We make pool components on our own lines, with our own toolroom, and sell them through pool dealers. Those dealers want a corded robotic cleaner for families with a private pool. It should drive itself round the pool, scrub the floor and the foot of the walls, filter the water that it draws in, and stop by itself after a cycle. One adult carries it to the water, hauls it out by the cable or by hand, and empties it without tools. Wearing parts must be replaceable.

It lives in chlorinated or salted water up to 35 °C and dries in the sun. It runs from an isolated supply, which we already have. The supply stands 3.5 m from the pool's edge and may give no more than 30 V DC. Children may be near when the robot is lifted out running.

This is a middle-priced product. Cost matters, but a leak or a dead motor in the first seasons would cost us the dealers.

| Need | Target or limit |
|---|---|
| Volume | 20,000 a year |
| Pool | up to 10 x 5 m, 5 m deep |
| Cycle | 3 hours |
| Travel speed | at least 12 m/min |
| Wall cleaned | lowest 250 mm |
| Water filtered | at least 14 m³/h, clean filter |
| Filter | 50 micron, holds 1 kg of dirt |
| Power at the robot | 24 V, 135 W |
| Protection | IP68 at 0.5 bar |
| Water outlet | a 5.6 mm probe can't reach moving parts |
| Size without cable | 500 x 500 mm, 250 mm high, to pass under ladders |
| Mass, dry, without cable | at most 10 kg |
| Lift at one end, full of water | 200 N |
| Water on the robot's bottom when lifted | 130 N |
| Pull on the cable | 200 N |

---

Heights count from the tracks' soles; x is travel, y runs across.

**What the pool asks**

A 3-hour cycle at 12 m/min is 2,160 m of travel. With a brush about 300 mm wide, that sweeps a 50 m² floor 13 times, so the robot can wander and needs no map. The hard cases are 0.5 bar on every seal, 200 N on a handle or the cable, and a stalled drive. From a supply at a corner, the far bottom corner is 3.5 + √(10² + 5² + 5²) = 15.8 m away, so the cable is 18 m long.

**1. One drive motor, and no steering**

The pump needs most of the 135 W: I give it 95 W and the drive 40 W. Two drive motors would steer. But a second unit like this one adds 1.3 kg to an estimated 8.5 kg, another shaft exit with two seals, and another bridge on the board. One motor turns both tracks instead, because the rollers carry the torque across. The robot is turned by the cable, by slopes, and by two rubber fins that catch the wall on one side only. Coverage is therefore a matter of chance, which the 13 passes have to absorb.

**2. Tracks rather than four wheels**

Wheels 340 mm apart would need a belt or gear train anyway, and the lid between them hangs only 11 mm above the floor. A toothed polyurethane track is that belt and also carries the robot between its axles.

- The pulley has 14 teeth at 10.625 mm pitch. At 95 rpm it gives 14 x 10.625 x 95 = 14.1 m/min.
- Two guide wheels wrap the track 157° round the pulley, so six teeth share the pull. A hood keeps them from climbing out.
- Roller supports on 1.5 mm serrations set a tension of about 60 N. One notch at one end lengthens the 935 mm loop by 3 mm, or about 32 N.

| Drive | Needed | Given |
|---|---|---|
| Pull, dry on the deck | 83 N x 0.6 = 50 N | 2.5 N m / 23.7 mm = 106 N |
| Stall | held by the current limit | 5 N m, 211 N |
| Roller end | 2 x 60 = 120 N; 2 x 211 = 420 N stalled | 12 mm stub in an HDPE bush, 1.5 MPa from the tension, 5.1 MPa stalled |
| Frame strut, 2 x 32 mm, taken alone | the same, 19 mm off its middle | 120 / 64 + 120 x 19 / 341 = 9 MPa; 30 MPa stalled |

The pulley runs in its own two bearings and slides on the shaft's flats, which is meant to keep the track's pull off the motor and its seals.

**3. Brushes that scrub**

The brushes turn with the track wheels. Bent on the floor they work at 38.6 mm radius, against the wheels' pitch radius of 30.4 mm, so their tips run 27 % faster than the robot and rub. Fourteen soft strips slide into dovetails of each PVC tube, and the pressed-in wheels shut them in.

**4. A filter that fits round the motors**

A flat bag under the motors would need 38 mm of height for 2.6 litres and offer about 0.11 m² of felt. I let the bag rise in two lobes beside the motor box. It holds the same 2.6 litres, needs only 21 mm under the box and has about 0.17 m² of felt. Rubber flaps let water in and fall shut. The shell, covers and frame meet at slits of 0.3 mm, so that the pump draws mainly through the bag.

**5. A propeller, straight on its motor**

Much water at little pressure (about 0.05 bar) suits a propeller better than a centrifugal wheel. At 2,800 rpm and 56 mm lead, the 66 mm impeller would move 31 m³/h without slip; I expect about half. At 16 m³/h the jet pushes down with 1,000 x 0.00444² / 0.00328 = 6 N. Five rings in the duct leave at most 4.9 mm between them, so that they keep fingers out however the grille lies.

**6. One dry box**

Both motors and the board share one glass-filled polypropylene box, open downward, so only two shafts and one connector pass its wall. Each shaft has two pressure seals with grease between. The 3 mm gasket sits in a 2.3 mm groove, a squeeze of 23 %. Sixteen screws stand at most 50 mm apart, and depth presses the lid on. The motors hang on aluminium carriers screwed into blind bosses.

**7. Upright in the water**

Most of the foam sits high, and all of it on the drive motor's side, to balance that motor. I estimate 0.5 kg in water, or 0.37 kg with the cable's float.

**8. Hauling out**

Each handle stands on four screws and two heels. A stainless fork on the box takes the cable plug's pull and twist, so the contacts don't.

**Cables and bought parts**

The floating cable ends in a sealed plug and an M20 socket. Inside, two-, three- and four-way connectors can't be swapped. Motors, seals, connectors, screws and the bag's elastic hem are bought.

**Making, at 20,000 a year**

- Outer covers: ASA, moulded, for the sun. Frame, bottom lid and duct: ABS. Box and impeller: PP-GF30. Walls are about 3 mm, with 1° draft and 0.6° on ribs.
- Wheels, pulleys, supports and latches: acetal. Bushes: HDPE. Retainers: polycarbonate.
- Tracks: moulded TPU. Brush strips and fins: moulded TPE.
- Roller tubes: one extruded section, sawn.
- Motor carriers and cable fork: stamped. Bag hoops and bend guard: bent stainless wire.
- Bag and flaps: die-cut. Trim floats: steamed bead foam.

**Assembly**

1. Press the seals into the box; fit the socket, motors, board, gasket and lid. Test for leaks here.
2. Fit the impeller, duct and saddle float.
3. Join the frame sides and cross walls round the box; add valves, floats and pulleys.
4. Build the rollers and lay them in a nest. Put the tracks on slack, then the supports, guide wheels and retainers; tension last.
5. Snap on the side panels, lower the finished shell, and drive its four screws.
6. Plug in and clamp the cable; fit the top panel.
7. Latch on the lid with its bag.

**Service**

The bag comes out after two latches slide 7 mm. The cable changes from above without opening the box. A track costs more work: cable, shell and side panel come off first, because the panel's upper edge is held behind the ribbed cover. For brush strips, both sides are opened and a pressed-in wheel is pulled off; whether it grips again is to be tested.

**Check against the brief**

| Target | Verdict |
|---|---|
| 20,000 a year | tooling chosen for it; not costed |
| Pool 10 x 5 x 5 m | cable reaches, 2 m spare, only when drawn straight; floating until above the robot and then hanging down, it needs 3.5 + 11.2 + 5 = 19.7 m. Lengthen it, unless its true bow is shown to be shorter; coverage to be tested |
| 3 h cycle | to be timed by the board, whose software isn't shown yet; seal and bush life to be tested |
| 12 m/min | 14.1 at rated speed; slip to be tested |
| Lowest 250 mm of wall | the front axle is that high at 38° tilt, with the rear still on the floor; grip to be tested |
| 14 m³/h | about 16 estimated, without the loss at the duct's rings; to be tested |
| 50 micron, 1 kg | felt grade and 2.6 litres suit; leakage through the slits to be tested |
| 24 V, 135 W | 95 + 40 W at the motors' ratings, and under 1 W for the electronics, which is that much over, so the board must throttle the pump slightly; starts and stalls briefly take more, to be tested with the supply, whose 26.5 V keep within 30 |
| IP68, 0.5 bar | lid ribs at about 33 MPa; their creep in the warm box and the stress in its long, unribbed walls are still to be calculated; to be tested |
| 5.6 mm probe | the duct's rings are 1.2 mm thick and stand 6 mm apart, which leaves 4.8 mm between them and 4.9 mm at the bore. Fewer rings, which only divided the grille's openings, would leave about 5.2 mm with grille and duct centred, and play at the screws between them could use up the 0.4 mm in hand. Only in the middle, where the impeller's screw turns, does the screen need the grille, whose hub covers it. The rings cost some flow, so probe and 14 m³/h are to be tested with them |
| Children near, lifted out running | open: nothing shown stops the tracks and brushes; the board must stop both motors out of water, say when the pump's current falls |
| Chlorinated or salted water, 35 °C | not shown: chlorine ages acetal and NBR, so wheels and seals need a warm soak test, and other grades if they fail |
| 500 x 500 x 250 mm | met: 441 long with the rollers drawn fully out, 443 wide over the fins, 226 high on unbent brushes; the springy bend guard, counted with the cable, stands to about 260 |
| 10 kg | 8.5 estimated; to be weighed |
| Lift 200 N | about 300 N in each front root screw, 1.8 MPa on its thread; to be tested |
| Bottom 130 N | with a straight lower edge, the frame's sill under each latch would be 3.1 mm high, and 65 N would put 27 MPa in it while the water stands level; lifted at one end, the water shifts and may bring that near the 40 MPa of ABS, and the lid could drop. The edge therefore reaches 1.6 mm lower there, which makes the sill 4.7 mm high and brings 40 MPa down to 40 x (3.1 / 4.7)² = 17 MPa; to be tested |
| Cable 200 N | fork met for a straight pull: 200 x 19 / 30 = 127 MPa, yield about 205; a slanting pull and the fork's screws in the box to be tested |

**Weak spots**

- Bending both brushes takes about 10 N, while weight in water and the jet give 9.6 N, and less as the duct's rings slow the jet. Only suction under the body adds to that, so the tracks may bear lightly. Softer fins are the first remedy.
- A stall may buckle the frame's thin strut. Its buckling load must be worked out, and its 2 mm thickened if that is too low.
- The pulley has nearly 0.2 mm of room a side in its bearings, and the motor box 0.1 in its ring. Along the shaft's flats the bore therefore has 0.4 a side at the shaft's end; with 0.1 the shaft would take the track's pull first. Across the flats more room wouldn't help: from 120 N x 3.6 mm = 0.4 N m on, the drive itself lifts the pulley out of its bearings and onto the shaft. Some track pull therefore still reaches the shaft and its seals, twice in each turn, and they must be tested under it. The bore's draft also makes the flats bear mainly near the shaft's end, so a stall must be tested there.
- The pump motor loses about 22 W through a plastic ceiling, which at 0.3 W/m K takes 22 x 0.0032 / (0.3 x 0.006) = 39 K, over water of 35 °C, and foam covers the roof over the drive motor. The board stops a hot box, but the temperature must be measured, and the box moulded from a heat-conducting grade if it stops too soon, as the pump's carrier has no room to grow.
- Twenty-eight brush strips take time to fit.

design.py (build123d, millimetres) builds the pieces and their assembly, and ends with product, the parts list, where each made piece names the folder of its shop programs. Its other words: bodies: what moves as one, the first standing still; joins: how the copies of a body hold; joints: a tree, each at 0 in the pose drawn; after: joints that move first; holds_by: the pair that keeps a setting, or hand, or load; lifted: off the floor for this move; flexible: thin and springy; stops: copies that meet at the end of a range; couples: gears, screws, belts and cables; rolls: how it runs on the floor; cables: drawn only; order: each copy with the way it comes from, and how far; show: about six seconds of the product at work; comes_out: pulls right out; along: threaded on before the wire is fixed; limbs: a latch, tab or flap that bends as part of its piece; yearly: how many are made in a year; spec: the ratings, loads, sizes and flows of such a product; drives: what moves each axis; tools: tool points with their payload. Part 1 of 3:

FILE: design.py
"""Corded, tracked pool cleaner with one drive motor, a propeller pump and a filter bag.

x is the way of travel, y runs along the rollers, z is up. Pieces of the sides are drawn in the
side plane: their x is the robot's, their y is the height and their z points outward.
"""

from functools import cache
from math import asin, atan2, cos, degrees, exp, hypot, log, pi, radians, sin, sqrt, tan

from build123d import *


# ---------------------------------------------------------------- Sizes: general
WALL = 3.0
DRAFT = 1.0
RIB_DRAFT = 0.6
SHUT_OFF = 5.0  # the slope on which a mould's halves shut beside a web, tab or window
LAND = 0.6  # where a seam or slot would leave a feather edge
CORNER_R, ROOT_R, RIB_R = 1.5, 1.2, 0.8  # inside corners of the mouldings: between walls, where room is short, at ribs and posts
SEAM = 0.4  # gap between covers
SLIT = 0.3  # between the walls of the filter chamber, so that the pump draws through the bag
FAR = 300  # beyond the robot, for cutters

# Stainless thread-forming screws, ISO 7049: head, head height, pilot, clearance hole, boss
ST42 = dict(d=4.2, head=8.0, high=3.5, pilot=3.3, clear=4.6, boss=8.4)
ST35 = dict(d=3.5, head=6.6, high=2.9, pilot=2.8, clear=3.9, boss=7.2)
ST29 = dict(d=2.9, head=5.5, high=2.4, pilot=2.3, clear=3.2, boss=6.0)

# ---------------------------------------------------------------- Sizes: shell
DECK_CENTRE, DECK_R = (50, -28), 180  # the slope over each roller is an arc in x, z
DECK_CROWN = 3.5  # it falls by this much toward each side
DECK_ROWS = [80, 88, 96, 104, 112, 120, 128, 136, 143, 150, 156, 161, 166, 170, 174, 177, 180, 183, 186, 189, 192, 195, 198, 201, 204]
DECK_EDGE = [(80, 166, 4), (106, 178, 4), (122, 188, 7), (142, 196, 11), (160, 198.5, 13), (204, 198.5, 13)]  # x, half width, edge radius
LIP_X, LIP_Z, LIP_SLOPE, LIP_BOW = 181, 84, 2.0, 6  # lower edge of the raised lip, which bows in at the middle
LIP_STEP, LIP_RAISE = 169, 1.5
MOUTH_Y, MOUTH_Z, MOUTH_R = 195, 85.5, 9  # opening over the roller
DECK_RIBS, DECK_RIB_PITCH, DECK_RIB_W = 10, 33, 3
SKIRT = [(96, 134), (122, 124), (142, 112), (159, 98), (171, 85), (190, 63), (215, 63)]  # lower edge, behind the side panel
DOME_Z, DOME_R, DOME_BEND, DOME_END = 59, 153, 480, 160  # a barrel about y that narrows toward the sides
EAR_Y, EAR_Z, EAR_TILT = 180, 94, 3  # the arch at each side; its axis rises outward
EAR_R, EAR_FLARE, EAR_SHOULDER, EAR_FACE, EAR_START = 115.5, 218, 22, 214, 105
EAR_SEAM = [(178, 139), (145, 205)]  # y, z: the slanted seam of shell and cover
SHELL_SCREW = (119, 170)
SHELL_SEAT, WELL_D = 120, 10.5
PANEL_X, PANEL_Y = 80, 99  # half axes of the top panel
PANEL_SCREW_X, PANEL_SEAT, PANEL_WELL = 60, 192, 9
CABLE_D, CABLE_Y, CABLE_HOLE, CABLE_DISH, GUARD_SEAT = 13, -101, 19.4, 24, 190
CLAMP_WINDOW = (20, -87.5, -47.5)  # half width, y, y: under the top panel, over the cable's clamp
THROAT_D = 84
PIP_Y, PIP_D, PIP_TOP, PIP_POCKET = 48, 7, 207.4, 208.1  # clocks the top panel, whose pocket clears the sprue's scar
HANDLE_POSTS, HANDLE_SEAT = [(107, 104), (95, 121)], 164
HEEL, HEEL_Z = (84, 121), 171  # the pad that a handle's heel bears on
COVER_SCREW, COVER_SEAT, FOOT_W = (42.5, 169), 180, 14

# Top panel and grille
DISH_D, GRILLE_D, GRILLE_Z, GRILLE_DEEP = 79, 66, 207.5, 7
GRILLE_SPOKES, GRILLE_RING, GRILLE_BAR = 12, 44, 1.2

# Ribbed cover
COVER_LOW, COVER_LOW_R = 96, 152  # its lower edge is an arc
COVER_WALL = 2.5
GROOVES, GROOVE_PITCH, GROOVE_W, GROOVE_DEEP, GROOVE_LAND = 12, 17, 7.2, 3.5, 5
VENT_Y, VENT = 182, (13, 2)

# Side panel: x, z of its outline and of its flat middle, from the top round the nose to the bottom
SIDE_OUTLINE = [((0, 162), (0, 128)), ((106, 140), (84, 114)), ((171, 92), (112, 96)), ((201, 58), (124, 86)), ((208, 36), (127, 81)), ((187, 12), (118, 76))]
# The net of its crown: y, inset, share of the way to the middle, slope
SIDE_LEVELS = [(172, -1.4, 0, 90), (192, -0.9, 0, 90), (203, -0.6, 0, 75), (207, 2, 0, 40), (209, 8, 0.08, 15), (212.5, 8, 0.45, 3), (213, 0, 1, 0)]
SIDE_RIM, SIDE_CLEAR = 200.5, 0.9  # its inner edge, and its gap to the shell's skirt
SIDE_CUTOUT = (151, 184, 19)  # x, x, z: clears the wheel's guard
SNAP_X, SNAP_W, SNAP_SILL, SNAP_LEDGE, SNAP_CATCH = 108, 20, 16.7, 192.5, 0.9  # three windows along the lower edge
SIDE_BAND, BAND_DEEP = (186, 19.5), 0.7  # half length and height of the sunk band along the lower edge
NOTCH_W, NOTCH_TOP, NOTCH_BORDER = 14, 49, 2.5
SIDE_DOWEL, DOWEL_D, SIDE_SEAT, SIDE_NEST = (96, 108), 7, 194, 6  # its dowels nest in the frame's posts
TONGUE_X, TONGUE_T, TONGUE_LAP = 55, 2.4, 6  # its upper edge reaches up behind the ribbed cover
CORNER_CAP, CORNER_PEGS = (186, 38), [(190, 33), (190, 25)]  # x, z where the corner fin's cap ends
CORNER_BLADES = [(195, 206, 4, 23), (204, 203, 21, 21)]  # x, y at the root; splay; reach
PEG_D, BARB_D, CORNER_PEG_END = 4, 5.2, 198  # of the rubber pieces

# Handle: inner edge x, y; outer edge x, y; height of the crest and its share of the width; depth of the belly
HANDLE_ROWS = [
    ((158, 0), (187, 0), 218, 0.18, 8),
    ((156, 27), (186, 38), 218, 0.19, 8),
    ((149, 50), (179, 78), 216, 0.24, 9),
    ((138, 65), (163, 109), 211, 0.33, 13),
    ((124, 75), (138, 130), 204, 0.45, 20),
    ((104, 81), (108, 140), 195, 0.54, 27),
    ((82, 85), (80, 145), 184, 0.58, 32),
    ((56, 88), (52, 147), 169, 0.60, 32),
]
HANDLE_SEAM = [(40, 94), (137, 177), (200, 200)]  # x, z: the halves part on this arc
HANDLE_WALL, BELLY_WALL = 3.0, 2.5
ROOT_BOSS, ROOT_RIB, ARM_RIB_END = 9.6, 1.5, (185, 72)  # ribs tie the roots' bosses to the walls and run along the arms
HANDLE_SLOT_AT, HANDLE_SLOT = (168, 13), (4.5, 17)
HANDLE_SCREWS = [(130, 114, 172), (171, 42, 192)]  # x, y, seat
HANDLE_WELL = ST35["head"] + 1
PAD_LINE, PAD_W, PAD_T = [(139, 106), (155, 90), (165, 71)], 19, 1.2
PAD_PEGS, PAD_PEG_ENDS = [(137, 108), (167, 68)], (189.5, 200.5)
FIN_AT, FIN_TURN, FIN_TOP = (155, 87), -55, 219
FIN_FOOT, FIN_TIP = (44, 13), (26, 5)

# Cable, bend guard and float
CABLE_WAY, CABLE_BEND, CABLE_RISE = 225, 39, 214  # bearing; radius of its first bend, and where that begins
GUARD_R, GUARD_WIRE, GUARD_PITCH, GUARD_TURNS = 8.5, 1.6, 6.5, 11
GUARD_OPEN, GUARD_CLOSE = 9.5, 2.6  # after so many turns it goes on at this pitch
GUARD_TIGHT = 0.4  # its first turns are wound this much smaller across than they sit, so that they grip the plug's neck
FLOAT_AT, FLOAT_DIP, FLOAT_ROLL = (188, 194), 32, -12  # distance from the cable's hole, height; slope; turn about the cable
FLOAT_L, FLOAT_D, FLOAT_WALL, FLOAT_GRIP = 148, 78, 2.0, CABLE_D - 0.8  # its ends bite into the jacket
FLOAT_HOOK_X, FLOAT_HOOK_W, FLOAT_DRAIN_X, FLOAT_DRAIN_Y = 21, 2.4, 64, (7, 15)
FLOAT_LINTEL = 13.5  # the wall over each catch's window ends here in a land
FLOAT_CORE = (70, 28)  # its foam lifts the cable with 1.3 N, and the rest floods

# ---------------------------------------------------------------- Sizes: running gear
ROLLER_X, ROLLER_Z = 170, 38.6
TOOTH = 2 * ROLLER_X / 32  # pitch of the track's inner teeth; a lug stands on every second one
TRACK_TEETH, WHEEL_TEETH, PULLEY_TEETH = 88, 18, 14
WHEEL_R, PULLEY_R = (teeth * TOOTH / (2 * pi) for teeth in (WHEEL_TEETH, PULLEY_TEETH))
TRACK_Y, TRACK_W, TRACK_T = 172, 20, 4  # polyurethane of 55 Shore D: 100 N stretch it by 1 %
TRACK_TOOTH, TRACK_LUG = (5.0, 3.6, 3.0), (8.5, 7.0)  # root, tip, height; root, tip
TOOTH_GAP = (6.0, 4.0, 3.4)  # mouth, floor, depth
LUG_REACH = ROLLER_Z - WHEEL_R  # from the pitch line
GUIDE_X, GUIDE_R = 59, 26  # they wrap the track round six of the pulley's teeth
GUIDE_BEND = GUIDE_R + LUG_REACH  # the track's lugs run on the guide wheels
DRIVE_Z = ROLLER_Z + WHEEL_R + GUIDE_BEND
HOOD_R, HOOD_T, HOOD_ARC = PULLEY_R + LUG_REACH + 0.6, 2.5, 124  # over the pulley, so that no tooth can climb out
WHEEL_IN, WHEEL_OUT = TRACK_Y - 1, TRACK_Y + TRACK_W + 0.3  # the faces of all wheels
FLANGE_R, FLANGE_W = 34, 11
WHEEL_SPOKES, FLOOD_R, FLOOD_D = 5, 14, 7  # holes that flood and drain the tube
STUB_D, BUSH_D, BUSH_KEY, PLAY = 12, 16, 2, 0.3
TUBE_D, TUBE_BORE, TUBE_END, KEY_W, KEY_IN = 52, 44, WHEEL_IN - WALL, 6, 2.5
SPIGOT_L, SPIGOT_RIBS, SPIGOT_TIGHT = 24, 6, 0.1  # the wheel is pressed into the tube on crush ribs
BRUSH_END, BRUSH_D, BRUSH_STRIPS, STRIP_GAP = 157, 56.6, 14, 0.2
DOVETAIL, DOVETAIL_PLAY = (4.6, 6.2, 2.2), 0.2  # neck, foot, depth; the wheels shut the strips in
BRUSH_R, BLADES, BLADE_GAP, BLADE_T = 46, 8, 2, (1.8, 1.0)  # long blades in a row; thickness at root and tip
FIN_BEND = 7  # on the floor; the fins are of 50 Shore A, and this takes about 5 N a roller
BRISTLE_R, BRISTLES, BRISTLE_W, BRISTLE_SLANT, BRISTLE_ROW = 45, 22, 8, 48, 5  # short slanted fins, and their row's angle on the strip
PLATE_Y, PLATE_T = WHEEL_OUT + 0.5, 2.7  # roller supports and retainers
GUARD_DISC_R, SUPPORT_POSTS = 31.5, (94, 114)
SUPPORT_W, SADDLE, SADDLE_T = 30, (88, 119.5, 12.5), 2  # the box that the support's arm straddles: x, x, half height
SERRATION, TAKE_UP = 1.5, (-1.5, 4.5)  # each support is drawn out notch by notch, until the track pulls with 60 N
RETAINER_SPIGOT = (7, 2.3)
RETAINER_SLOT, RETAINER_NEST = 0.5, 1.5  # one spigot is round; the other and its nest are this much longer than wide, which takes up 0.5 each way
PULLEY_HUB = 16

# ---------------------------------------------------------------- Sizes: frame and filter
FRAME_IN, FRAME_T, FRAME_LOW = 158, 3, 12
FRAME_OUT = FRAME_IN + FRAME_T
LATCH_SILL = (12, 10.4)  # half length and lower edge of the frame under the latch's window
FRAME_EDGE = [LATCH_SILL, (LATCH_SILL[0] + 3, FRAME_LOW, 3), (132, FRAME_LOW, 3), (132, 66, 8), (165, 97, 3), (165, 102)]
FRAME_TOP, FRAME_RIBS = COVER_SEAT - WALL - SLIT, [(128, 71), (100, 133)]  # ribs: reach, z
WEIR_T, DECK_WEIR = 1.4, 160.5  # the covers' and the shell's ribs that meet the frame; x of the latter
POST_D, POST_GRIP = 11, 14
RAIL_X, RAIL_Y = (13, 95), 187
HOOK_W, HOOK_Z, HOOK_TAPER = 16, 19.5, 3  # at its root; the mould's halves shut on that taper
WALL_X, WALL_KNEE, WALL_TOP = 117, 68, (162.5, 106)  # cross wall, which leans out over the brush
WALL_SCREWS = [(WALL_X + ST42["boss"] / 2, z) for z in (19.5, 61)]
WALL_GROOVE, GROOVE_PLAY = 2.5, 0.1  # the walls' ends stand between ribs of the frame sides
VALVE_AT, VALVE_D, VALVE_STEM = (71, 44.5), 30, 4
# Trim: foam, most of it high up and on the drive motor's side, so that the robot sinks upright and weighs 0.5 kg in water, 0.37 with the cable's float
BLOCK_AT, BLOCK, BLOCK_PEGS, BLOCK_SLOT = (31, 40), (44, 46, 41), (-2, 14), 4  # the pegs' heights over its middle; the slot takes the frame's strut
CROWN_FLOAT, CROWN_PEGS, CROWN_T = [(76, 140, 5), (76, 148, 5), (50, 172, 10)], (28, 156), 40
SADDLE_FLOAT = [(98, 122), (98, 140, 10), (80, 158, 30), (46, 177, 60), (0, 186)]  # x, z; astride the motor box
SADDLE_FLOAT_Y, SADDLE_LEGS = (49, 146), (68, 84)  # the legs reach down between box and bag: x, z
FOAM_PEG, PLUG_Z, PLUG_FLOOR = 6, 36, 206
LID_LOW, LID_TOP, LID_R, CLOTH = 11, 28, 8, 1.0
LID_X, LID_Y = WALL_X - CLOTH - 0.3, FRAME_IN - CLOTH - 0.3
LID_LIP = 3.5  # the rim stands out this far, and the bag's elastic hem lies under it
LEDGE, LEDGE_Z = 3, LID_TOP + 0.7 * CLOTH  # pinches the bag's hem on the lid's rim, all round
INLET_X, INLET_Y, INLET_TOP = (72, 106), (-35, 125), 34
SLOT_X, FLAP_HINGE, FLAP_T = (77, 95), 97, 1.5
FLAP_SCREWS = [((FLAP_HINGE + INLET_X[1]) / 2, y) for y in (-15, 45, 105)]
FLAP_HOLE, BAR_Z, BAR_T = 6, INLET_TOP + 0.8 * FLAP_T, 3  # the bar's collars set the squeeze
HOOP_X, HOOP_Y, HOOP_D, HOOP_BEND, HOOP_FOOT = 94, 140, 3, 20, 15
BAG_X, BAG_Y, BAG_LOW = 111.5, 153, LID_TOP + CLOTH
BAG = [(BAG_X, 118, 16), (76, 118, 16), (74, 50, 10)]  # x, z of one lobe
HEM_CORD, HEM_LAP = 3, 10
LATCH_Z, LATCH_T, LATCH_W, LATCH_Y, LATCH_POST, LATCH_TRAVEL = 15.1, 3, 22, (114, 156), 126, 7
LATCH_TONGUE, LATCH_POST_D, LATCH_SPRING, LATCH_WASHER = HOOK_W - 2, 8, 0.6, 1.2
LATCH_SEAT = LATCH_Z - LATCH_SPRING

# ---------------------------------------------------------------- Sizes: motor unit
BOX_X, BOX_Y, BOX_R, BOX_WALL = 43, 137.5, 8, 3.2  # inside, at the ceiling
BOX_LOW, BOX_CEILING, BOX_FLANGE = 66, 161, (58.5, 153, 4)
BOX_STEP, BOARD_CEILING = -38, 140  # over the board the box is lower
BOX_TOP, BOARD_ROOF = BOX_CEILING + BOX_WALL, BOARD_CEILING + BOX_WALL
BOX_EAR, BOX_LID_T = (64.5, 151), 3.5
LID_SCREWS = [*((side * 53.5, y) for side in (1, -1) for y in range(-125, 126, 50)), *((x, y) for x in (23, -23) for y in (148, -148))]
GASKET_AT, GASKET_D, GROOVE = (46.9, 141.4, 11.5), 3, (3.9, 2.3)
SEAL_OD, SEAL_W, PILOT_D = 22, 6, 18  # two pressure seals on each shaft, with grease between them; seats to DIN 3760
# Each motor hangs on an aluminium carrier, which lies on the wetted ceiling with heat paste; no screw passes through the box
CARRIER_T, CARRIER_X, CARRIER_SCREW_X, CARRIER_BOSS = 3, 41.5, 35.5, 175
CARRIER_Z = BOX_CEILING - CARRIER_T
DRIVE_SEAT, DRIVE_D, DRIVE_L, DRIVE_FLANGE, DRIVE_HOLES = 137, 57, 97, (64, 7), 25
DRIVE_SHAFT, DRIVE_FLAT, DRIVE_END, DRIVE_SEAL = 10, 3.5, 190, 141
DRIVE_BOSS, DRIVE_BOSS_END, BOSS_RING = 28.5, 156.5, 6  # the seals' boss centres the box in a ring round the pulley's bearing
BRACKET_Y, BRACKET_END, BRACKET_LOW, BRACKET_HOLES = DRIVE_SEAT - DRIVE_FLANGE[1], 42, 68.7, (58, 112)
PUMP_SEAT, PUMP_D, PUMP_L, PUMP_HOLES, PUMP_TURN = CARRIER_Z, 63, 90, 22.5, 55
PUMP_PLATE_Y, PUMP_PLATE_HOLES, MOTOR_HOLE, HEAD_POCKET = 36, 20, 5.3, (10.4, 3.2)
PUMP_SHAFT, PUMP_TIP, PUMP_FLAT = 8, 6, 2.5
PUMP_SEAL = PUMP_SEAT + 5.5
IMPELLER_D, IMPELLER_HUB, IMPELLER_Z, IMPELLER_H = 66, 13.5, 178, 18
VANES, VANE_ARC, VANE_LEAD, VANE_T = 3, 96, 56, 2.2  # left-hand: turning anticlockwise, it throws upward and tightens its screw
DUCT_LOW, DUCT_TOP, DUCT_WALL, DUCT_POST = 177, GRILLE_Z - GRILLE_DEEP - 0.3, 2.2, (38, 32)
SCREEN_LOW, SCREEN_RINGS, SCREEN_SPOKES = 197, (9, 21, 33, 45, 57), 6  # they leave no way for a 5.6 finger probe, however the grille lies
BOARD, BOARD_T, BOARD_Y, BOARD_Z, BOARD_HOLES, BOARD_PORT = (76, 84), 1.6, -92, 124, (32, 36), 14
SOCKETS = {"supply": (-20, -27, 2), "pump": (-18, 29, 4), "drive": (20, 27, 3)}  # x, y on the board, and ways: no two are alike
SOCKET_PITCH, SOCKET_H, PLUG_H, WIRE_D = 3.96, 3.2, 10.5, 2.2  # JST VH
BULKHEAD_D, BULKHEAD_HEX, BULKHEAD_H, BULKHEAD_THREAD = 20, 25, 14, 10  # the cable's socket, M20 x 1.5
PLUG_D, PLUG_NOSE, PLUG_FLATS, PLUG_NECK = 18, (14, 11), 13, 9  # the cable's plug
CLAMP_X, CLAMP_Y, CLAMP_Z, CLAMP_T, CLAMP_SCREW = 19, (-106.5, -68), 161, 2.5, (12.5, -82)  # the fork that takes the cable's pull and twist


# ---------------------------------------------------------------- Shapes that many pieces use
def lean(height, angle=DRAFT):
    """How far a drafted wall leans over that height."""
    return abs(height) * tan(radians(angle))


def between(table, x):
    """The other columns of a table at x, on a curve through its rows that doesn't overshoot."""
    k = min(max(sum(row[0] <= x for row in table) - 1, 0), len(table) - 2)
    step = table[k + 1][0] - table[k][0]
    t, values = (x - table[k][0]) / step, []
    for column in range(1, len(table[0])):
        rates = [(b[column] - a[column]) / (b[0] - a[0]) for a, b in zip(table, table[1:])]
        slopes = [rates[0], *(2 * p * q / (p + q) if p * q > 0 else 0 for p, q in zip(rates, rates[1:])), rates[-1]]
        values.append((1 + 2 * t) * (1 - t) ** 2 * table[k][column] + t * (1 - t) ** 2 * step * slopes[k] + t * t * (3 - 2 * t) * table[k + 1][column] + t * t * (t - 1) * step * slopes[k + 1])
    return values


def outline(corners, inset=0.0):
    """A closed wire through corners (x, y) or (x, y, radius), anticlockwise, moved inward by inset."""
    points, turns = [Vector(c[0], c[1]) for c in corners], []
    for k, corner in enumerate(corners):
        before, after = (points[k] - points[k - 1]).normalized(), (points[(k + 1) % len(points)] - points[k]).normalized()
        turn = atan2(before.cross(after).Z, before.dot(after))
        left = Vector(-before.Y - after.Y, before.X + after.X).normalized()
        point, side = points[k] + left * (inset / cos(turn / 2)), 1 if turn > 0 else -1
        if len(corner) > 2 and corner[2]:
            radius = max(corner[2] - side * inset, 0.3)
            run = radius * tan(abs(turn) / 2)
            turns.append((point - before * run, point + left * (side * radius * (1 / cos(turn / 2) - 1)), point + after * run))
        else:
            turns.append((point,))
    edges = []
    for here, there in zip(turns, turns[1:] + turns[:1]):
        edges += [Edge.make_three_point_arc(*here)] if len(here) > 1 else []
        edges.append(Edge.make_line(here[-1], there[0]))
    return Wire(edges)


def anticlockwise(corners):
    area = sum(a[0] * b[1] - a[1] * b[0] for a, b in zip(corners, [*corners[1:], corners[0]]))
    return list(corners) if area > 0 else list(corners)[::-1]


def mirrored(half):
    """The corners of an outline that is symmetric about x = 0, from those of its right half."""
    return [*half, *((-c[0], *c[1:]) for c in reversed(half) if c[0])]


def prism(corners, root, tip, draft=DRAFT, inset=0.0, plane=Plane.XY):
    """A prism that has its outline at the tip and grows by the draft toward the root."""
    base = Face(outline(anticlockwise(corners), inset - lean(tip - root, draft)))
    if not draft:
        return plane * Solid.extrude(base, (0, 0, tip - root)).translate((0, 0, root))
    solid = Solid.extrude_taper(base, (0, 0, abs(tip - root)), draft)
    return plane * (solid if tip > root else solid.mirror(Plane.XY)).translate((0, 0, root))


def slab(x0, x1, y0, y1, root, tip, r=0, draft=DRAFT, inset=0.0, plane=Plane.XY):
    return prism([(x0, y0, r), (x1, y0, r), (x1, y1, r), (x0, y1, r)], root, tip, draft, inset, plane)


def peg(d, root, tip, x=0.0, y=0.0, draft=RIB_DRAFT, plane=Plane.XY):
    """A round boss, or the core pin of a hole: d across at the tip, wider toward the root."""
    base = Plane((x, y, root), x_dir=(1, 0, 0), z_dir=(0, 0, 1 if tip > root else -1))
    if not draft:
        return plane * Solid.make_cylinder(d / 2, abs(tip - root), base)
    return plane * Solid.make_cone(d / 2 + lean(tip - root, draft), d / 2, abs(tip - root), base)


def turned(corners, axis=Axis.Z):
    """A solid of revolution from corners (radius, height) or (radius, height, corner radius)."""
    return Solid.revolve(Plane.XZ * Face(outline(anticlockwise(corners))), 360, axis)


def four(x, y):
    return [(x, y), (-x, y), (-x, -y), (x, -y)]


def both_ends(places):
    return [(x, side * y, *rest) for x, y, *rest in places for side in (1, -1)]


def half_turn(shape):
    return shape.rotate(Axis.Z, 180)


def sleeve(outer, inner, root, tip, x=0.0, y=0.0, draft=RIB_DRAFT, plane=Plane.XY):
    """A tube that stands on root: outer at the tip, inner at the root, both drafted toward the tip."""
    return peg(outer, root, tip, x, y, draft, plane) - peg(inner, tip, root, x, y, draft, plane)


def lead_in(d, face, way, x=0.0, y=0.0, size=0.5):
    """The chamfer at the mouth of a bore that runs from that face up (1) or down (-1)."""
    return Solid.make_cone(d / 2 + size, d / 2 - size, 2 * size, Plane((x, y, face), x_dir=(1, 0, 0), z_dir=(0, 0, way)))


def level(part, z, rank=-1):
    """One of the flat faces at that height, by area: the largest, unless another is asked for."""
    return part.faces().filter_by(Plane.XY).filter_by_position(Axis.Z, z - 0.01, z + 0.01).sort_by(SortBy.AREA)[rank]


def roots(face):
    """The edges round all that stands on a face."""
    return [edge for wire in face.inner_wires() for edge in wire.edges()]


def edges_where(part, holds):
    """The edges on curved walls whose points all meet that condition."""
    return [edge for edge in part.edges().filter_by(GeomType.BSPLINE) if all(holds(edge @ t) for t in (0, 0.3, 0.6, 1))]


def boss_roots(part, places, d):
    """Where upright bosses of that size meet a curved wall."""
    return edges_where(part, lambda p: any(abs(hypot(p.X - x, p.Y - y) - d / 2) < 0.9 for x, y, *_ in places))


def d_section(d, flat, root, tip, draft=0, both=False):
    """A shaft's end, or its bore, with a flat toward +y or on both sides."""
    return peg(d, root, tip, draft=draft) & slab(-d, d, -flat if both else -d, flat, root, tip, draft=draft)


# ---------------------------------------------------------------- The skin, at a depth under its surface
def deck_height(x, y, depth=0.0):
    """The slope over the roller, which turns down into the lip."""

    def surface(x):
        arc = DECK_CENTRE[1] + sqrt(DECK_R**2 - (x - DECK_CENTRE[0]) ** 2) - DECK_CROWN * (y / 180) ** 6
        front = LIP_Z - LIP_SLOPE * (x - LIP_X - LIP_BOW * (y / 185) ** 2)
        return min(arc, front) - 2 * log(1 + exp(-abs(arc - front) / 2))

    foot = x
    for _ in range(6):  # the point of the surface that lies square above this one
        slope = surface(foot - 0.5) - surface(foot + 0.5)
        foot = x + depth * slope / hypot(1, slope)
    return surface(foot) - depth / hypot(1, slope)


@cache
def deck(depth):
    """The deck at +x, with its rolled edges and skirts."""
    sections, spread = [], [-1, -0.9, -0.75, -0.55, -0.3, 0, 0.3, 0.55, 0.75, 0.9, 1]
    for x in DECK_ROWS:
        half, radius = between(DECK_EDGE, x)
        flare = hypot(1, between(DECK_EDGE, x + 0.5)[0] - between(DECK_EDGE, x - 0.5)[0])
        flat, half, base = half - radius * flare, half - depth * flare, 20 - depth
        top = [Vector(x, y, deck_height(x, y, depth)) for y in (flat * share for share in spread)]
        fall = deck_height(x, flat - 0.5, depth) - deck_height(x, flat + 0.5, depth)
        steep = hypot(1, (deck_height(x - 3, flat) - deck_height(x + 3, flat)) / 6)
        corner, drop = top[-1].Z - fall * (half - flat), (0.8 * radius - 0.7 * depth) * steep
        edges = [Edge.make_spline(top, [Vector(0, 1, fall), Vector(0, 1, -fall)], parameters=spread)]
        for side in (1, -1):
            knee, foot = Vector(x, side * (half + lean(drop, 2)), corner - drop), Vector(x, side * (half + lean(corner - base, 2)), base)
            edges += [Edge.make_bezier((x, side * flat, top[-1].Z), (x, side * half, corner), knee), Edge.make_line(knee, foot)]
        edges.append(Edge.make_line(foot, (x, -foot.Y, base)))
        sections.append(Wire(edges))
    return Solid.make_loft(sections)


def dome_height(x, y, depth=0.0):
    return DOME_Z + sqrt((DOME_R - depth - y * y / (2 * DOME_BEND)) ** 2 - x * x)


@cache
def dome(depth):
    end = DOME_END - depth
    rim, middle = (DOME_R - depth - y * y / (2 * DOME_BEND) for y in (end, 0))
    arc = Edge.make_bezier((0, -end, DOME_Z - rim), (0, 0, DOME_Z + rim - 2 * middle), (0, end, DOME_Z - rim))
    rest = Wire.make_polygon([arc @ 1, (0, end, DOME_Z), (0, -end, DOME_Z), arc @ 0], close=False)
    return Solid.revolve(Face(Wire([arc, *rest.edges()])), 360, Axis((0, 0, DOME_Z), (0, 1, 0)))


@cache
def ear(depth):
    """The arch at +y, which the shell begins and the ribbed cover closes."""
    crest, flare, shoulder = EAR_FACE - EAR_SHOULDER, EAR_FLARE - depth, EAR_SHOULDER - depth
    start = EAR_START - depth

    def on_flare(y):
        return Vector(0, y, EAR_FLARE - EAR_R - sqrt(flare**2 - (crest - y) ** 2))

    def on_shoulder(angle):
        return Vector(0, crest + shoulder * sin(radians(angle)), EAR_SHOULDER - EAR_R - shoulder * cos(radians(angle)))

    curves = [
        Edge.make_spline([on_flare(start + (crest - start) * k / 4) for k in range(5)], [Vector(0, sqrt(flare**2 - (crest - start) ** 2), start - crest), Vector(0, 1, 0)]),
        Edge.make_three_point_arc(on_shoulder(0), on_shoulder(45), on_shoulder(90)),
    ]
    rest = Wire.make_polygon([on_shoulder(90), (0, EAR_FACE - depth, 0), (0, start, 0), on_flare(start)], close=False)
    drum = Solid.revolve(Face(Wire(curves + rest.edges())), 360, Axis.Y)
    return drum.rotate(Axis((0, EAR_Y, 0), (1, 0, 0)), EAR_TILT).translate((0, 0, EAR_Z))


def ear_width(y, z, depth):
    """Half the arch's width at that place."""
    tilt = radians(EAR_TILT)
    along, up = (y - EAR_Y) * cos(tilt) + (z - EAR_Z) * sin(tilt), (z - EAR_Z) * cos(tilt) - (y - EAR_Y) * sin(tilt)
    radius = EAR_R - EAR_FLARE + sqrt((EAR_FLARE - depth) ** 2 - (EAR_FACE - EAR_SHOULDER - EAR_Y - along) ** 2)
    return sqrt(radius**2 - up**2)


def beyond_ear_seam(gap=0.0):
    """All that lies on the cover's side of the slanted seam, at +y."""
    (y0, z0), (y1, z1) = EAR_SEAM
    y_at = lambda z: y0 + (z - z0) * (y1 - y0) / (z1 - z0)
    return prism([(y_at(z0 - 60), z0 - 60), (FAR, z0 - 60), (FAR, FAR), (y_at(z1 + 30), FAR), (y_at(z1 + 30), z1 + 30)], -FAR, FAR, 0, gap, Plane.YZ)


def over_cover_edge(gap=0.0):
    """All that lies above the cover's lower edge."""
    return peg(2 * (COVER_LOW_R - gap), -FAR, FAR, 0, COVER_LOW + COVER_LOW_R, 0, Plane.XZ)


def under_shell():
    """All that lies under the shell's lower edge: the two mouths and the skirts."""
    skirts = prism(mirrored([*SKIRT[:-2], SKIRT[-2], (FAR, SKIRT[-1][1]), (FAR, -FAR)]), 150, FAR, 0, plane=Plane.XZ)
    mouths = prism(mirrored([(MOUTH_Y + 3, 55), (MOUTH_Y, MOUTH_Z, MOUTH_R)]), -FAR, FAR, 0, plane=Plane.YZ)
    return slab(-FAR, FAR, -FAR, FAR, -FAR, SKIRT[-1][1], draft=0).fuse(mouths, skirts, half_turn(skirts), slab(-150, 150, -160, 160, 0, 100, draft=0))


@cache
def shell_body(depth):
    arch = ear(depth)
    return dome(depth).fuse(arch, half_turn(arch), deck(depth), half_turn(deck(depth)))


def beside_shell():
    """Where the covers sit, on both sides."""
    seam = beyond_ear_seam()
    seam = seam & slab(-EAR_R - 3, EAR_R + 3, 0, FAR, 0, FAR, draft=0)
    edge = [(x, between(DECK_EDGE, x)[0] + SIDE_CLEAR - 0.3) for x in (104, 106, 114)]  # the arch stops short of the side panel
    seam = seam.fuse(*(prism([(way * x, y) for x, y in (*edge, (114, FAR), (104, FAR))], 0, EAR_SEAM[0][1], 0) for way in (1, -1)))
    return [seam, half_turn(seam)]


def panel_oval(grow, flare):
    """The top panel's outline; it widens upward (1) or narrows (-1)."""
    sizes = [(grow + flare * (z - 185) * tan(radians(RIB_DRAFT)), z) for z in (170, 230)]
    rims = [Wire([Edge.make_ellipse(PANEL_Y + g, PANEL_X + g, Plane((0, 0, z), x_dir=(0, 1, 0)))]) for g, z in sizes]
    return Solid.make_loft(rims, ruled=True)


@cache
def side_body(depth):
    """The side panel's pillow, in the side plane: one Bezier patch between each two stations."""
    stations = mirrored([(*rim, *middle) for rim, middle in SIDE_OUTLINE])
    rims = [Vector(x, z) for x, z, _, _ in stations]
    middles = [Vector(across if x >= 0 else -across, up) for x, _, across, up in stations]
    count = len(rims)
    ways = [((rims[(k + 1) % count] - rims[k]).normalized() + (rims[k] - rims[k - 1]).normalized()).normalized() for k in range(count)]
    ways = [Vector(-1, 0) if rim.Y == min(r.Y for r in rims) else way for rim, way in zip(rims, ways)]
    rings = []
    for y, inset, share, steep in SIDE_LEVELS:
        inset, y = inset + depth * min(1, 1.15 * sin(radians(steep))), y - depth * (min(1, 1.15 * cos(radians(steep))) + (not rings))
        points = [rim + Vector(way.Y, -way.X) * inset * (1 - share) + (middle - rim) * share + Vector(0, 0, y) for rim, middle, way in zip(rims, middles, ways)]
        spans = [(points[k], points[(k + 1) % count], ways[k], ways[(k + 1) % count]) for k in range(count)]
        rings.append([[a, a + out * ((b - a).length / 3), b - back * ((b - a).length / 3), b] for a, b, out, back in spans])
    patches = [Face.make_bezier_surface(list(net)) for net in zip(*rings)]
    ends = [Face(Wire([Edge.make_bezier(*span) for span in ring])) for ring in (rings[0], rings[-1])]
    return Solid(Shell(patches + ends)).fix()


def seam_arc():
    return Edge.make_three_point_arc(*HANDLE_SEAM)


def seam_height(x):
    centre, radius = seam_arc().arc_center, seam_arc().radius
    return centre.Y + sqrt(radius**2 - (x - centre.X) ** 2)


def under_handle_seam(rise=0.0):
    arc = seam_arc().translate((0, rise, 0))
    rest = Wire.make_polygon([arc @ 1, (FAR, (arc @ 1).Y), (FAR, 0), ((arc @ 0).X, 0), arc @ 0], close=False)
    return Plane.XZ.offset(-FAR) * Solid.extrude(Face(Wire([arc, *rest.edges()])), (0, 0, 2 * FAR))


def handle_sections():
    """The handle's rows from root to root, with one more between each two."""
    rows = [*(((a[0], -a[1]), (b[0], -b[1]), *rest) for a, b, *rest in HANDLE_ROWS[:0:-1]), *HANDLE_ROWS]
    curves = [Edge.make_spline([Vector(*values) for values in column], parameters=list(range(len(rows)))) for column in zip(*((a, b, rest) for a, b, *rest in rows))]
    points = [[Vector(curve.geom_adaptor().Value(k / 2)) for curve in curves] for k in range(2 * len(rows) - 1)]
    return [(start, end, *rest) for start, end, rest in points]


@cache
def handle_body(depth, upper):
    """One half of the handle at +x, running a little past the seam."""
    sections = []
    for start, end, crest, share, belly in handle_sections():
        width, low, high = (end - start).length, seam_height(start.X), seam_height(end.X)
        past, toe = (13 if upper else 8) + depth, 0.2 * share * width  # toe: where the inner face meets the seam
        rise = low + (high - low) * toe / width
        if upper:
            slope = (width * share - toe) / (crest - rise)
            brow = (toe + slope * (SEAM / 2 + LAND), rise + SEAM / 2 + LAND)
            corners = [(brow[0] - lean(past), rise - past), (width + lean(past), high - past), (width - lean(6), high + 6, 8), (width * share, crest, 7), brow]
        else:
            keel = [(width * 0.22, low - belly + (high - low) * 0.2, 6), (width * 0.76, high - belly - (high - low) * 0.2, 6)]
            corners = [*keel, (width - lean(4), high - 4, 3.5), (width + lean(past), high + past), (toe - lean(past, 4), rise + past), (toe + lean(4, 4), rise - 4, 3.5)]
        across = (end - start).normalized()
        sections.append(Plane(start, x_dir=across, z_dir=across.cross(Vector(0, 0, 1))) * outline(corners, depth))
    return Solid.make_loft(sections)


def under_handle():
    """The shell's surface that the handle's roots stand on."""
    return [dome(-SEAM), deck(-SEAM)]


def pad_prism():
    with BuildPart() as pad:
        with BuildSketch(Plane.XY.offset(185)):
            SlotArc(Edge.make_three_point_arc(*PAD_LINE), PAD_W)
        extrude(amount=50)
    return pad.part


# ---------------------------------------------------------------- Pieces: shell, top panel, covers
@cache
def deck_relief():
    """The raised lip and the ribs that run up from it."""
    step = [(LIP_STEP + LIP_BOW * (y / 185) ** 2, y) for y in (-230, 0, 230)]
    with BuildPart() as relief:
        with BuildSketch(Plane.XY.offset(50)):
            with BuildLine():
                ThreePointArc(*step)
                Polyline(step[2], (FAR, step[2][1]), (FAR, step[0][1]), step[0])
            make_face()
            with Locations((LIP_STEP - 25, 0)), GridLocations(0, DECK_RIB_PITCH, 1, DECK_RIBS):
                Rectangle(94, DECK_RIB_W)
            with Locations(*both_ends([HANDLE_POSTS[0]])):
                Rectangle(30, 30, mode=Mode.SUBTRACT)
        extrude(amount=120)
        add(deck(-LIP_RAISE), mode=Mode.INTERSECT)
    return relief.part


def panel_floor(depth):
    """What lies above that depth under the sunk floor that carries the top panel."""
    return panel_oval(0.3 + depth, 1) - dome(WALL + 0.2 + depth)


def oval_edges(part):
    """The edges that run round the top panel's outline one wall under the dome."""
    return edges_where(part, lambda p: abs(hypot(p.X / PANEL_X, p.Y / PANEL_Y) - 1.02) < 0.03 and abs(p.Z - dome_height(p.X, p.Y, WALL)) < 0.5)


def shell_wells(depth):
    """The pockets that are sunk into the shell from above, grown by depth."""
    wells = [peg(WELL_D + 2 * depth, 150, SHELL_SEAT - depth, x, y, DRAFT) for x, y in four(*SHELL_SCREW)]
    wells += [peg(PANEL_WELL + 4.8 + 2 * depth, 215, PANEL_SEAT - 2 - depth, x, 0, DRAFT) for x in (PANEL_SCREW_X, -PANEL_SCREW_X)]
    return [*wells, peg(CABLE_HOLE + 2 * depth, 215, GUARD_SEAT + 3 - depth, 0, CABLE_Y, DRAFT)]


def cable_dish():
    """The bevel round the cable's hole, square to the dome."""
    mouth = Plane((0, CABLE_Y, dome_height(0, CABLE_Y)), x_dir=(1, 0, 0), z_dir=(0, CABLE_Y / DOME_BEND, 1))
    return Solid.make_cone(CABLE_DISH / 2 - 4, CABLE_DISH / 2 + 2, 4.5, mouth.offset(-3))


def handle_posts(depth):
    """The hollow posts that rise into the roots of the handles."""
    return [peg(ST42["head"] + 1 + 2 * (WALL - depth), 125, HANDLE_SEAT - depth, x, y, DRAFT) for post in HANDLE_POSTS for x, y in four(*post)]


def cover_feet(root, tip, start=0.0, draft=0):
    """The outline of the feet that reach out under the ribbed covers, between two heights."""
    x, y = COVER_SCREW
    return [slab(side * x - FOOT_W / 2, side * x + FOOT_W / 2, EAR_SEAM[1][0] + 4 + start, y + 6, root, tip, draft=draft) for side in (1, -1)]


def cover_brackets():
    """Each foot hangs on a web, which widens toward the shell's rim."""
    y, top = EAR_SEAM[1][0] + 4, EAR_SEAM[1][1]
    back = lean(top - COVER_SEAT, RIB_DRAFT)
    profile = [(y, COVER_SEAT - 1), (y + 7, COVER_SEAT - 1), (y + 7, COVER_SEAT), (y + 4, COVER_SEAT, CORNER_R), (y + 4 - back, top), (y - back, top), (y, COVER_SEAT)]
    webs = [(flanks & prism(profile, -FAR, FAR, 0, plane=Plane.YZ) & ear(1)) - beyond_ear_seam() for flanks in cover_feet(top, COVER_SEAT, draft=SHUT_OFF)]
    return cover_feet(COVER_SEAT - WALL, COVER_SEAT) + webs


def deck_weirs():
    """A rib under each deck, which comes down on the cross wall."""
    low = WALL_KNEE + (DECK_WEIR - WALL_X) * (WALL_TOP[1] - WALL_KNEE) / (WALL_TOP[0] - WALL_X) + SLIT
    return [slab(way * (DECK_WEIR - WEIR_T), way * DECK_WEIR, SLIT - FRAME_IN, FRAME_IN - SLIT, low + 10, low, draft=RIB_DRAFT) for way in (1, -1)]


@cache
def make_shell():
    with BuildPart() as room:
        add(shell_body(WALL))
        add([panel_floor(WALL), *shell_wells(WALL), *deck_weirs()], mode=Mode.SUBTRACT)
        add([peg(ST35["boss"], PANEL_SEAT, PANEL_SEAT - 13, x) for x in (PANEL_SCREW_X, -PANEL_SCREW_X)], mode=Mode.SUBTRACT)
        add(handle_posts(WALL))
    with BuildPart() as shell:
        add([shell_body(0), deck_relief(), half_turn(deck_relief()), *handle_posts(0), *(peg(6, 160, HEEL_Z, x, y) for x, y in four(*HEEL))])
        add([room.part, panel_floor(0), *shell_wells(0), cable_dish()], mode=Mode.SUBTRACT)
        add([under_shell().cut(*shell_wells(WALL)), *beside_shell()], mode=Mode.SUBTRACT)
        add([*cover_brackets(), *map(half_turn, cover_brackets()), peg(PIP_D, PIP_TOP - 3, PIP_TOP, 0, PIP_Y)])
        with BuildSketch(Plane.XY.offset(100)):
            Circle(THROAT_D / 2)
            with Locations((0, CABLE_Y)):
                Circle(CABLE_HOLE / 2)
            with Locations((0, sum(CLAMP_WINDOW[1:]) / 2)):
                RectangleRounded(2 * CLAMP_WINDOW[0], CLAMP_WINDOW[2] - CLAMP_WINDOW[1], 2)
            with Locations(*four(*SHELL_SCREW), *(place for post in HANDLE_POSTS for place in four(*post))):
                Circle(ST42["clear"] / 2)
            with Locations(*four(*COVER_SCREW)):
                Circle(ST35["clear"] / 2)
            with Locations((PANEL_SCREW_X, 0), (-PANEL_SCREW_X, 0)):
                Circle(ST35["pilot"] / 2)
        extrude(amount=130, mode=Mode.SUBTRACT)
        fillet(oval_edges(shell), RIB_R)
        fillet(boss_roots(shell, [place for post in HANDLE_POSTS for place in four(*post)], ST42["head"] + 1.4 + 2 * WALL), ROOT_R)
        fillet([edge for edge in edges_where(shell, lambda p: abs(abs(p.X) - DECK_WEIR + WEIR_T / 2) < WEIR_T) if edge.length > FRAME_IN], RIB_R)
    return shell.part


def panel_dish(depth):
    """The dish that the grille lies in."""
    return turned([(0, GRILLE_Z - GRILLE_DEEP), (GRILLE_D / 2 - 0.1 + depth, GRILLE_Z - GRILLE_DEEP), (GRILLE_D / 2 + depth, GRILLE_Z - 3 - depth / 3), (DISH_D / 2 + 6 + depth * 1.2, GRILLE_Z + 9 - depth / 3), (0, GRILLE_Z + 9 - depth / 3)])


def panel_wells(depth):
    return [peg(PANEL_WELL + 2 * depth, 215, PANEL_SEAT - depth, x, 0, DRAFT) for x in (PANEL_SCREW_X, -PANEL_SCREW_X)]


@cache
def make_top_panel():
    low = GRILLE_Z - GRILLE_DEEP
    with BuildPart() as panel:
        add(dome(0) & panel_oval(0, -1))
        add(dome(WALL).cut(panel_dish(2), *panel_wells(2)), mode=Mode.SUBTRACT)
        add([panel_dish(0), *panel_wells(0), peg(CABLE_HOLE, 215, GUARD_SEAT + 3, 0, CABLE_Y, DRAFT), cable_dish()], mode=Mode.SUBTRACT)
        spoke = slab(0, GRILLE_D / 2 + 1, -GRILLE_BAR / 2, GRILLE_BAR / 2, low, GRILLE_Z, draft=DRAFT) - panel_dish(1.2).translate((0, 0, -30))
        with PolarLocations(0, GRILLE_SPOKES):
            add(spoke)
        add([peg(7, low, GRILLE_Z - 0.3), peg(GRILLE_RING + GRILLE_BAR, low, GRILLE_Z - 1.5) - peg(GRILLE_RING - GRILLE_BAR, GRILLE_Z, low)])
        add([peg(3.5, low, GRILLE_Z - 2.5), peg(PIP_D + 0.4, PIP_POCKET - 3, PIP_POCKET, 0, PIP_Y)], mode=Mode.SUBTRACT)
        with Locations((PANEL_SCREW_X, 0, PANEL_SEAT), (-PANEL_SCREW_X, 0, PANEL_SEAT)):
            Cylinder(ST35["clear"] / 2, 10, mode=Mode.SUBTRACT)
        fillet(oval_edges(panel), RIB_R)
    return panel.part


def cover_region(grow=0.0):
    return beyond_ear_seam(SEAM + grow) & over_cover_edge(grow)


@cache
def cover_body(depth):
    """The arch with its grooves, which wrap over the shoulder."""
    width = GROOVE_W + 2 * depth
    with BuildPart() as grooves:
        with GridLocations(GROOVE_PITCH, 0, GROOVES, 1):
            add(slab(-width / 2, width / 2, 120, 230, 225, COVER_LOW, draft=RIB_DRAFT))
        add(cover_region(GROOVE_LAND - depth), mode=Mode.INTERSECT)
        add(ear(GROOVE_DEEP + depth), mode=Mode.SUBTRACT)
    return ear(depth) - grooves.part


@cache
def make_ribbed_cover():
    x, y = COVER_SCREW
    with BuildPart() as bulkhead:  # carries the frame side on upward, astride the shell's feet
        add(slab(-EAR_R, EAR_R, FRAME_OUT - WEIR_T, FRAME_OUT, 215, FRAME_TOP + SLIT, draft=RIB_DRAFT))
        add([slab(side * x - FOOT_W / 2 - SLIT, side * x + FOOT_W / 2 + SLIT, 0, FAR, FRAME_TOP, COVER_SEAT + SLIT, draft=RIB_DRAFT) for side in (1, -1)], mode=Mode.SUBTRACT)
    with BuildPart() as cover:
        add(cover_body(0) & cover_region())
        add(cover_body(COVER_WALL).cut(bulkhead.part, *(peg(ST35["boss"], 215, COVER_SEAT, side * x, y) for side in (1, -1))), mode=Mode.SUBTRACT)
        add([peg(ST35["pilot"], COVER_SEAT, COVER_SEAT + 13, side * x, y) for side in (1, -1)], mode=Mode.SUBTRACT)
        with Locations((0, VENT_Y, EAR_Z + EAR_R)):
            Box(*VENT, 20, mode=Mode.SUBTRACT)
    return cover.part


# ---------------------------------------------------------------- Pieces: side panels and corner fins
def side_region():
    """All that lies outside the side panel's inner edge, which follows the shell's skirt."""
    edge = [(between(DECK_EDGE, x)[0] + SIDE_CLEAR, x) for x in (96, 106, 114, 122, 132, 142, 152, 160, LIP_STEP + 4)]
    upper = prism(mirrored([(x, y) for y, x in edge] + [(LIP_STEP + 4, FAR)]), -FAR, -80, 0, plane=Plane.XZ)
    lip = [slab(side * (LIP_STEP + 4), side * FAR, SKIRT[-1][1] - 2, FAR, 0, SIDE_RIM + 1, draft=0) for side in (1, -1)]
    return slab(-FAR, FAR, -FAR, FAR, SIDE_RIM, FAR, draft=0).cut(*lip).fuse(upper)


def tapered_catch(profile, x, width, wall, tip, taper):
    """A tab, hook or window from its profile: that wide in its wall, and narrowing from there to its tip."""
    behind = wall + (20 if wall > tip else -20)
    flanks = prism(mirrored([(width / 2, behind), (width / 2, wall), (width / 2 - lean(tip - wall, taper), tip)]), -FAR, 0, 0, plane=Plane.XZ)
    return (prism(profile, -width, width, 0, plane=Plane.YZ) & flanks).translate((x, 0, 0))


def snap_places(notched):
    return (-SNAP_X, SNAP_X) if notched else (-SNAP_X, 0, SNAP_X)


def snap_window(x):
    """Inside the wall it narrows to its tab's ledge."""
    profile = [(SNAP_SILL, SNAP_LEDGE), (SNAP_SILL + SNAP_CATCH, SNAP_LEDGE), (SNAP_SILL + 2, SIDE_RIM), (SNAP_SILL + 2, 215), (SNAP_SILL, 215)]
    return tapered_catch(profile, x, SNAP_W, SIDE_RIM, SNAP_LEDGE - 3, SHUT_OFF)


def snap_tab(x):
    """A tab with a ledge for the frame's hook; the window forms the ledge's back."""
    low, high = SNAP_SILL - 2.4, SNAP_SILL + SNAP_CATCH
    profile = [(low, SIDE_RIM + 0.8), (low + 0.2, SNAP_LEDGE - 3), (SNAP_SILL - 0.5, SNAP_LEDGE - 3), (high, SNAP_LEDGE - 1), (high, SNAP_LEDGE), (SNAP_SILL, SNAP_LEDGE), (SNAP_SILL, SIDE_RIM + 0.8)]
    return tapered_catch(profile, x, SNAP_W, SIDE_RIM, SNAP_LEDGE - 3, SHUT_OFF)


def behind_cover(gap):
    """All that lies that far inside the ribbed cover's grooves, in the side plane."""
    face = lambda z: EAR_FACE - GROOVE_DEEP - COVER_WALL - gap - (z - EAR_Z) * tan(radians(EAR_TILT))
    return prism([(80, 160), (130, 160), (130, face(130)), (80, face(80))], -FAR, FAR, 0, plane=Plane.YZ)


def along_cover_edge(below, above):
    """A strip of the arc where side panel and ribbed cover meet, as long as the tongue."""
    centre, edge = COVER_LOW + COVER_LOW_R, COVER_LOW_R + SEAM
    strip = peg(2 * (edge + below), 215, SIDE_RIM, 0, centre) - peg(2 * (edge - above), 215, SIDE_RIM, 0, centre)
    return strip & slab(-TONGUE_X, TONGUE_X, 80, 130, 215, SIDE_RIM, draft=SHUT_OFF)


def side_tongue():
    """Steps in from the upper edge and reaches up behind the ribbed cover, which so holds the panel on its dowels."""
    step, lap = along_cover_edge(TONGUE_T, 0) & side_body(WALL / 2), along_cover_edge(TONGUE_T, TONGUE_LAP) & behind_cover(0.2)
    return step.fuse(lap) - behind_cover(0.2 + TONGUE_T)


@cache
def side_panel(notched):
    x0, x1, top = SIDE_CUTOUT
    dowels = [(side * SIDE_DOWEL[0], SIDE_DOWEL[1]) for side in (1, -1)]
    with BuildPart() as sunk:
        with BuildSketch(Plane.XY.offset(SIDE_RIM - 1)):
            RectangleRounded(2 * SIDE_BAND[0], 2 * SIDE_BAND[1], 2)
            if notched:
                SlotOverall(2 * (NOTCH_TOP + NOTCH_BORDER), NOTCH_W + 2 * NOTCH_BORDER, rotation=90)
        extrude(amount=20)
        add(side_body(BAND_DEEP), mode=Mode.SUBTRACT)
    with BuildPart() as panel:
        add(side_body(0) & side_region())
        add(sunk.part, mode=Mode.SUBTRACT)
        add(side_body(WALL).cut(*(peg(DOWEL_D, 215, SIDE_SEAT, x, z) for x, z in dowels)), mode=Mode.SUBTRACT)
        add([snap_tab(x) for x in snap_places(notched)])
        add([snap_window(x) for x in snap_places(notched)], mode=Mode.SUBTRACT)
        add([peg(DOWEL_D - 4, SIDE_SEAT, SIDE_SEAT + 15, x, z) for x, z in dowels], mode=Mode.SUBTRACT)
        with BuildSketch(Plane.XY.offset(160)):
            with Locations((0, COVER_LOW + COVER_LOW_R)):
                Circle(COVER_LOW_R + SEAM)
            with Locations(((x0 + x1) / 2, 0), (-(x0 + x1) / 2, 0)):
                RectangleRounded(x1 - x0, 2 * top, 2)
            if notched:
                SlotOverall(2 * NOTCH_TOP, NOTCH_W, rotation=90)
                Polygon((-NOTCH_W, 8), (NOTCH_W, 8), (0, 36), align=None)
            else:
                with Locations(*((side * x, z) for x, z in CORNER_PEGS for side in (1, -1))):
                    Circle(PEG_D / 2 - 0.1)
        extrude(amount=60, mode=Mode.SUBTRACT)
        add(side_tongue())
    return panel.part


def make_notched_side_panel():
    return side_panel(True)


def make_side_panel():
    return side_panel(False)

def barb(x, y, tip):
    """The head of a rubber peg; the wall that it is pulled through gives it its shoulder."""
    return turned([(0, tip), (PEG_D / 2 - 0.4, tip), (BARB_D / 2, tip + 2.2), (BARB_D / 2, tip + 9), (0, tip + 9)]).translate((x, y, 0))


def corner_region():
    x, z = CORNER_CAP
    return slab(x, FAR, 0, z, SIDE_RIM, 240, r=3, draft=0)


@cache
def make_corner_fin():
    """A rubber cap on the side panel's nose, with two blades that catch the pool's wall."""
    with BuildPart() as fin:
        add(side_body(-2) & corner_region())
        for x, y, splay, reach in CORNER_BLADES:
            blade = prism([(17, -3), (35, -3), (33, 5, 6), (24, reach - 7, 25), (6, reach + 1, 0.8)], -1.1, 1.1, 0, plane=Plane.YZ)
            add(blade.rotate(Axis.Y, splay).translate((x, 0, y)))
        add(side_body(0).cut(*(peg(PEG_D, 215, CORNER_PEG_END, x, z, 0) for x, z in CORNER_PEGS)), mode=Mode.SUBTRACT)
        split(bisect_by=Plane.XY.offset(SIDE_RIM))
        add([barb(x, z, CORNER_PEG_END) & side_body(WALL + 0.1) for x, z in CORNER_PEGS])
    return fin.part


def make_mirrored_corner_fin():
    with BuildPart() as fin:
        add(mirror(make_corner_fin(), Plane.YZ, mode=Mode.PRIVATE))
    return fin.part


@cache
def make_notch_plug():
    # Blanks off the side exit for the cable
    with BuildPart() as plug:
        with BuildSketch(Plane.XY.offset(SIDE_RIM)):
            with Locations((0, (NOTCH_TOP + 16) / 2)):
                SlotOverall(NOTCH_TOP - 17, NOTCH_W - 0.8, rotation=90)
        extrude(amount=9, taper=1)
        fillet(plug.faces().sort_by(Axis.Z)[-1].edges(), 5)
        add(slab(-NOTCH_W / 2 - 3, NOTCH_W / 2 + 3, PLUG_Z - 1.2, PLUG_Z + 1.2, SIDE_RIM, PLUG_FLOOR + 0.5))  # ears behind the side panel
        add(slab(-3.2, 3.2, 20, NOTCH_TOP - 4, SIDE_RIM, PLUG_FLOOR, r=3), mode=Mode.SUBTRACT)
        add(peg(FOAM_PEG + 4.5, PLUG_FLOOR, SIDE_RIM - 11, 0, PLUG_Z))
        add(peg(FOAM_PEG - 0.3, SIDE_RIM - 11, PLUG_FLOOR, 0, PLUG_Z), mode=Mode.SUBTRACT)
    return plug.part


# ---------------------------------------------------------------- Pieces: handles
def handle_wells(depth):
    return [peg(HANDLE_WELL + 2 * depth, 130, seat - 2.2 + depth, x, y) for x, y, seat in both_ends(HANDLE_SCREWS)]


def handle_bosses():
    """x, y, seat, screw and depth of the hole."""
    roots = [(x, y, HANDLE_SEAT, {**ST42, "boss": ROOT_BOSS}, 14.5) for x, y in both_ends(HANDLE_POSTS)]
    return roots + [(x, y, seat, ST35, min(18.5, 207 - seat)) for x, y, seat in both_ends(HANDLE_SCREWS)]


def root_ribs():
    """At each root: a web across the front boss, two ribs from it along the arm, and one back over the rear boss to the heel."""
    front, rear, low = *HANDLE_POSTS, HANDLE_SEAT + 1
    ways = [((front[0], 80), (front[0], 145), 0, low), (front, ARM_RIB_END, 3, low), (front, ARM_RIB_END, -3, low), (front, rear, 0, low), (rear, (70, HEEL[1]), 0, HEEL_Z)]
    ribs = []
    for start, end, aside, foot in ways:
        along = Vector(end) - Vector(start)
        ribs.append(slab(0, along.length, aside - ROOT_RIB / 2, aside + ROOT_RIB / 2, 225, foot, draft=RIB_DRAFT, plane=Plane(start, x_dir=along, z_dir=(0, 0, 1))))
    return ribs + [rib.mirror(Plane.XZ) for rib in ribs]


@cache
def make_handle_top():
    bosses = handle_bosses()
    with BuildPart() as room:
        add(handle_body(HANDLE_WALL, True))
        add([peg(screw["boss"], 225, seat, x, y) for x, y, seat, screw, _ in bosses], mode=Mode.SUBTRACT)
        add(root_ribs(), mode=Mode.SUBTRACT)
    with BuildPart() as handle:
        add(handle_body(0, True))
        add([under_handle_seam(SEAM / 2).cut(*(peg(screw["boss"], 225, seat, x, y) for x, y, seat, screw, _ in bosses)), *under_handle()], mode=Mode.SUBTRACT)
        add(room.part, mode=Mode.SUBTRACT)
        add([peg(screw["pilot"], seat, seat + deep, x, y) for x, y, seat, screw, deep in bosses], mode=Mode.SUBTRACT)
        with BuildSketch(Plane.XY.offset(192)):
            with Locations(*both_ends([HANDLE_SLOT_AT])):
                RectangleRounded(*HANDLE_SLOT, 1)
            with Locations(*both_ends(PAD_PEGS)):
                Circle(PEG_D / 2 - 0.1)
        extrude(amount=30, mode=Mode.SUBTRACT)
    return handle.part


@cache
def make_handle_bottom():
    with BuildPart() as handle:
        add(handle_body(0, False) & under_handle_seam(-SEAM / 2).fuse(*handle_wells(2.2)))
        add(under_handle(), mode=Mode.SUBTRACT)
        add(handle_body(BELLY_WALL, False).cut(*handle_wells(2.2)), mode=Mode.SUBTRACT)
        fillet(boss_roots(handle, both_ends(HANDLE_SCREWS), HANDLE_WELL + 4.4), ROOT_R)
        add(handle_wells(0), mode=Mode.SUBTRACT)
        with BuildSketch(Plane.XY.offset(130)):
            with Locations(*((x, y) for x, y, _ in both_ends(HANDLE_SCREWS))):
                Circle(ST35["clear"] / 2)
        extrude(amount=80, mode=Mode.SUBTRACT)
    return handle.part


def fin_body(depth):
    with BuildPart() as blade:
        for (length, width), z in ((FIN_FOOT, 188), (FIN_TIP, FIN_TOP - 2 * depth)):
            with BuildSketch(Plane.XY.offset(z)), Locations(FIN_AT):
                SlotOverall(length - 2 * depth, width - 1.6 * depth, rotation=FIN_TURN)
        loft(ruled=True)
        fillet(blade.faces().sort_by(Axis.Z)[-1].edges(), 2 - 0.8 * depth)
    return blade.part


@cache
def make_handle_fin():
    """A rubber pad with a hollow upright fin, on the corner of a handle."""
    with BuildPart() as fin:
        add([handle_body(-PAD_T, True) & pad_prism(), fin_body(0)])
        add(fin_body(2), mode=Mode.SUBTRACT)
        add(handle_body(0, True), mode=Mode.SUBTRACT)
        for (x, y), tip in zip(PAD_PEGS, PAD_PEG_ENDS):
            add([peg(PEG_D, 230, tip + 2.5, x, y, 0) & handle_body(-PAD_T / 2, True), barb(x, y, tip) & handle_body(HANDLE_WALL + 0.1, True)])
    return fin.part


def make_mirrored_handle_fin():
    with BuildPart() as fin:
        add(mirror(make_handle_fin(), Plane.XZ, mode=Mode.PRIVATE))
    return fin.part
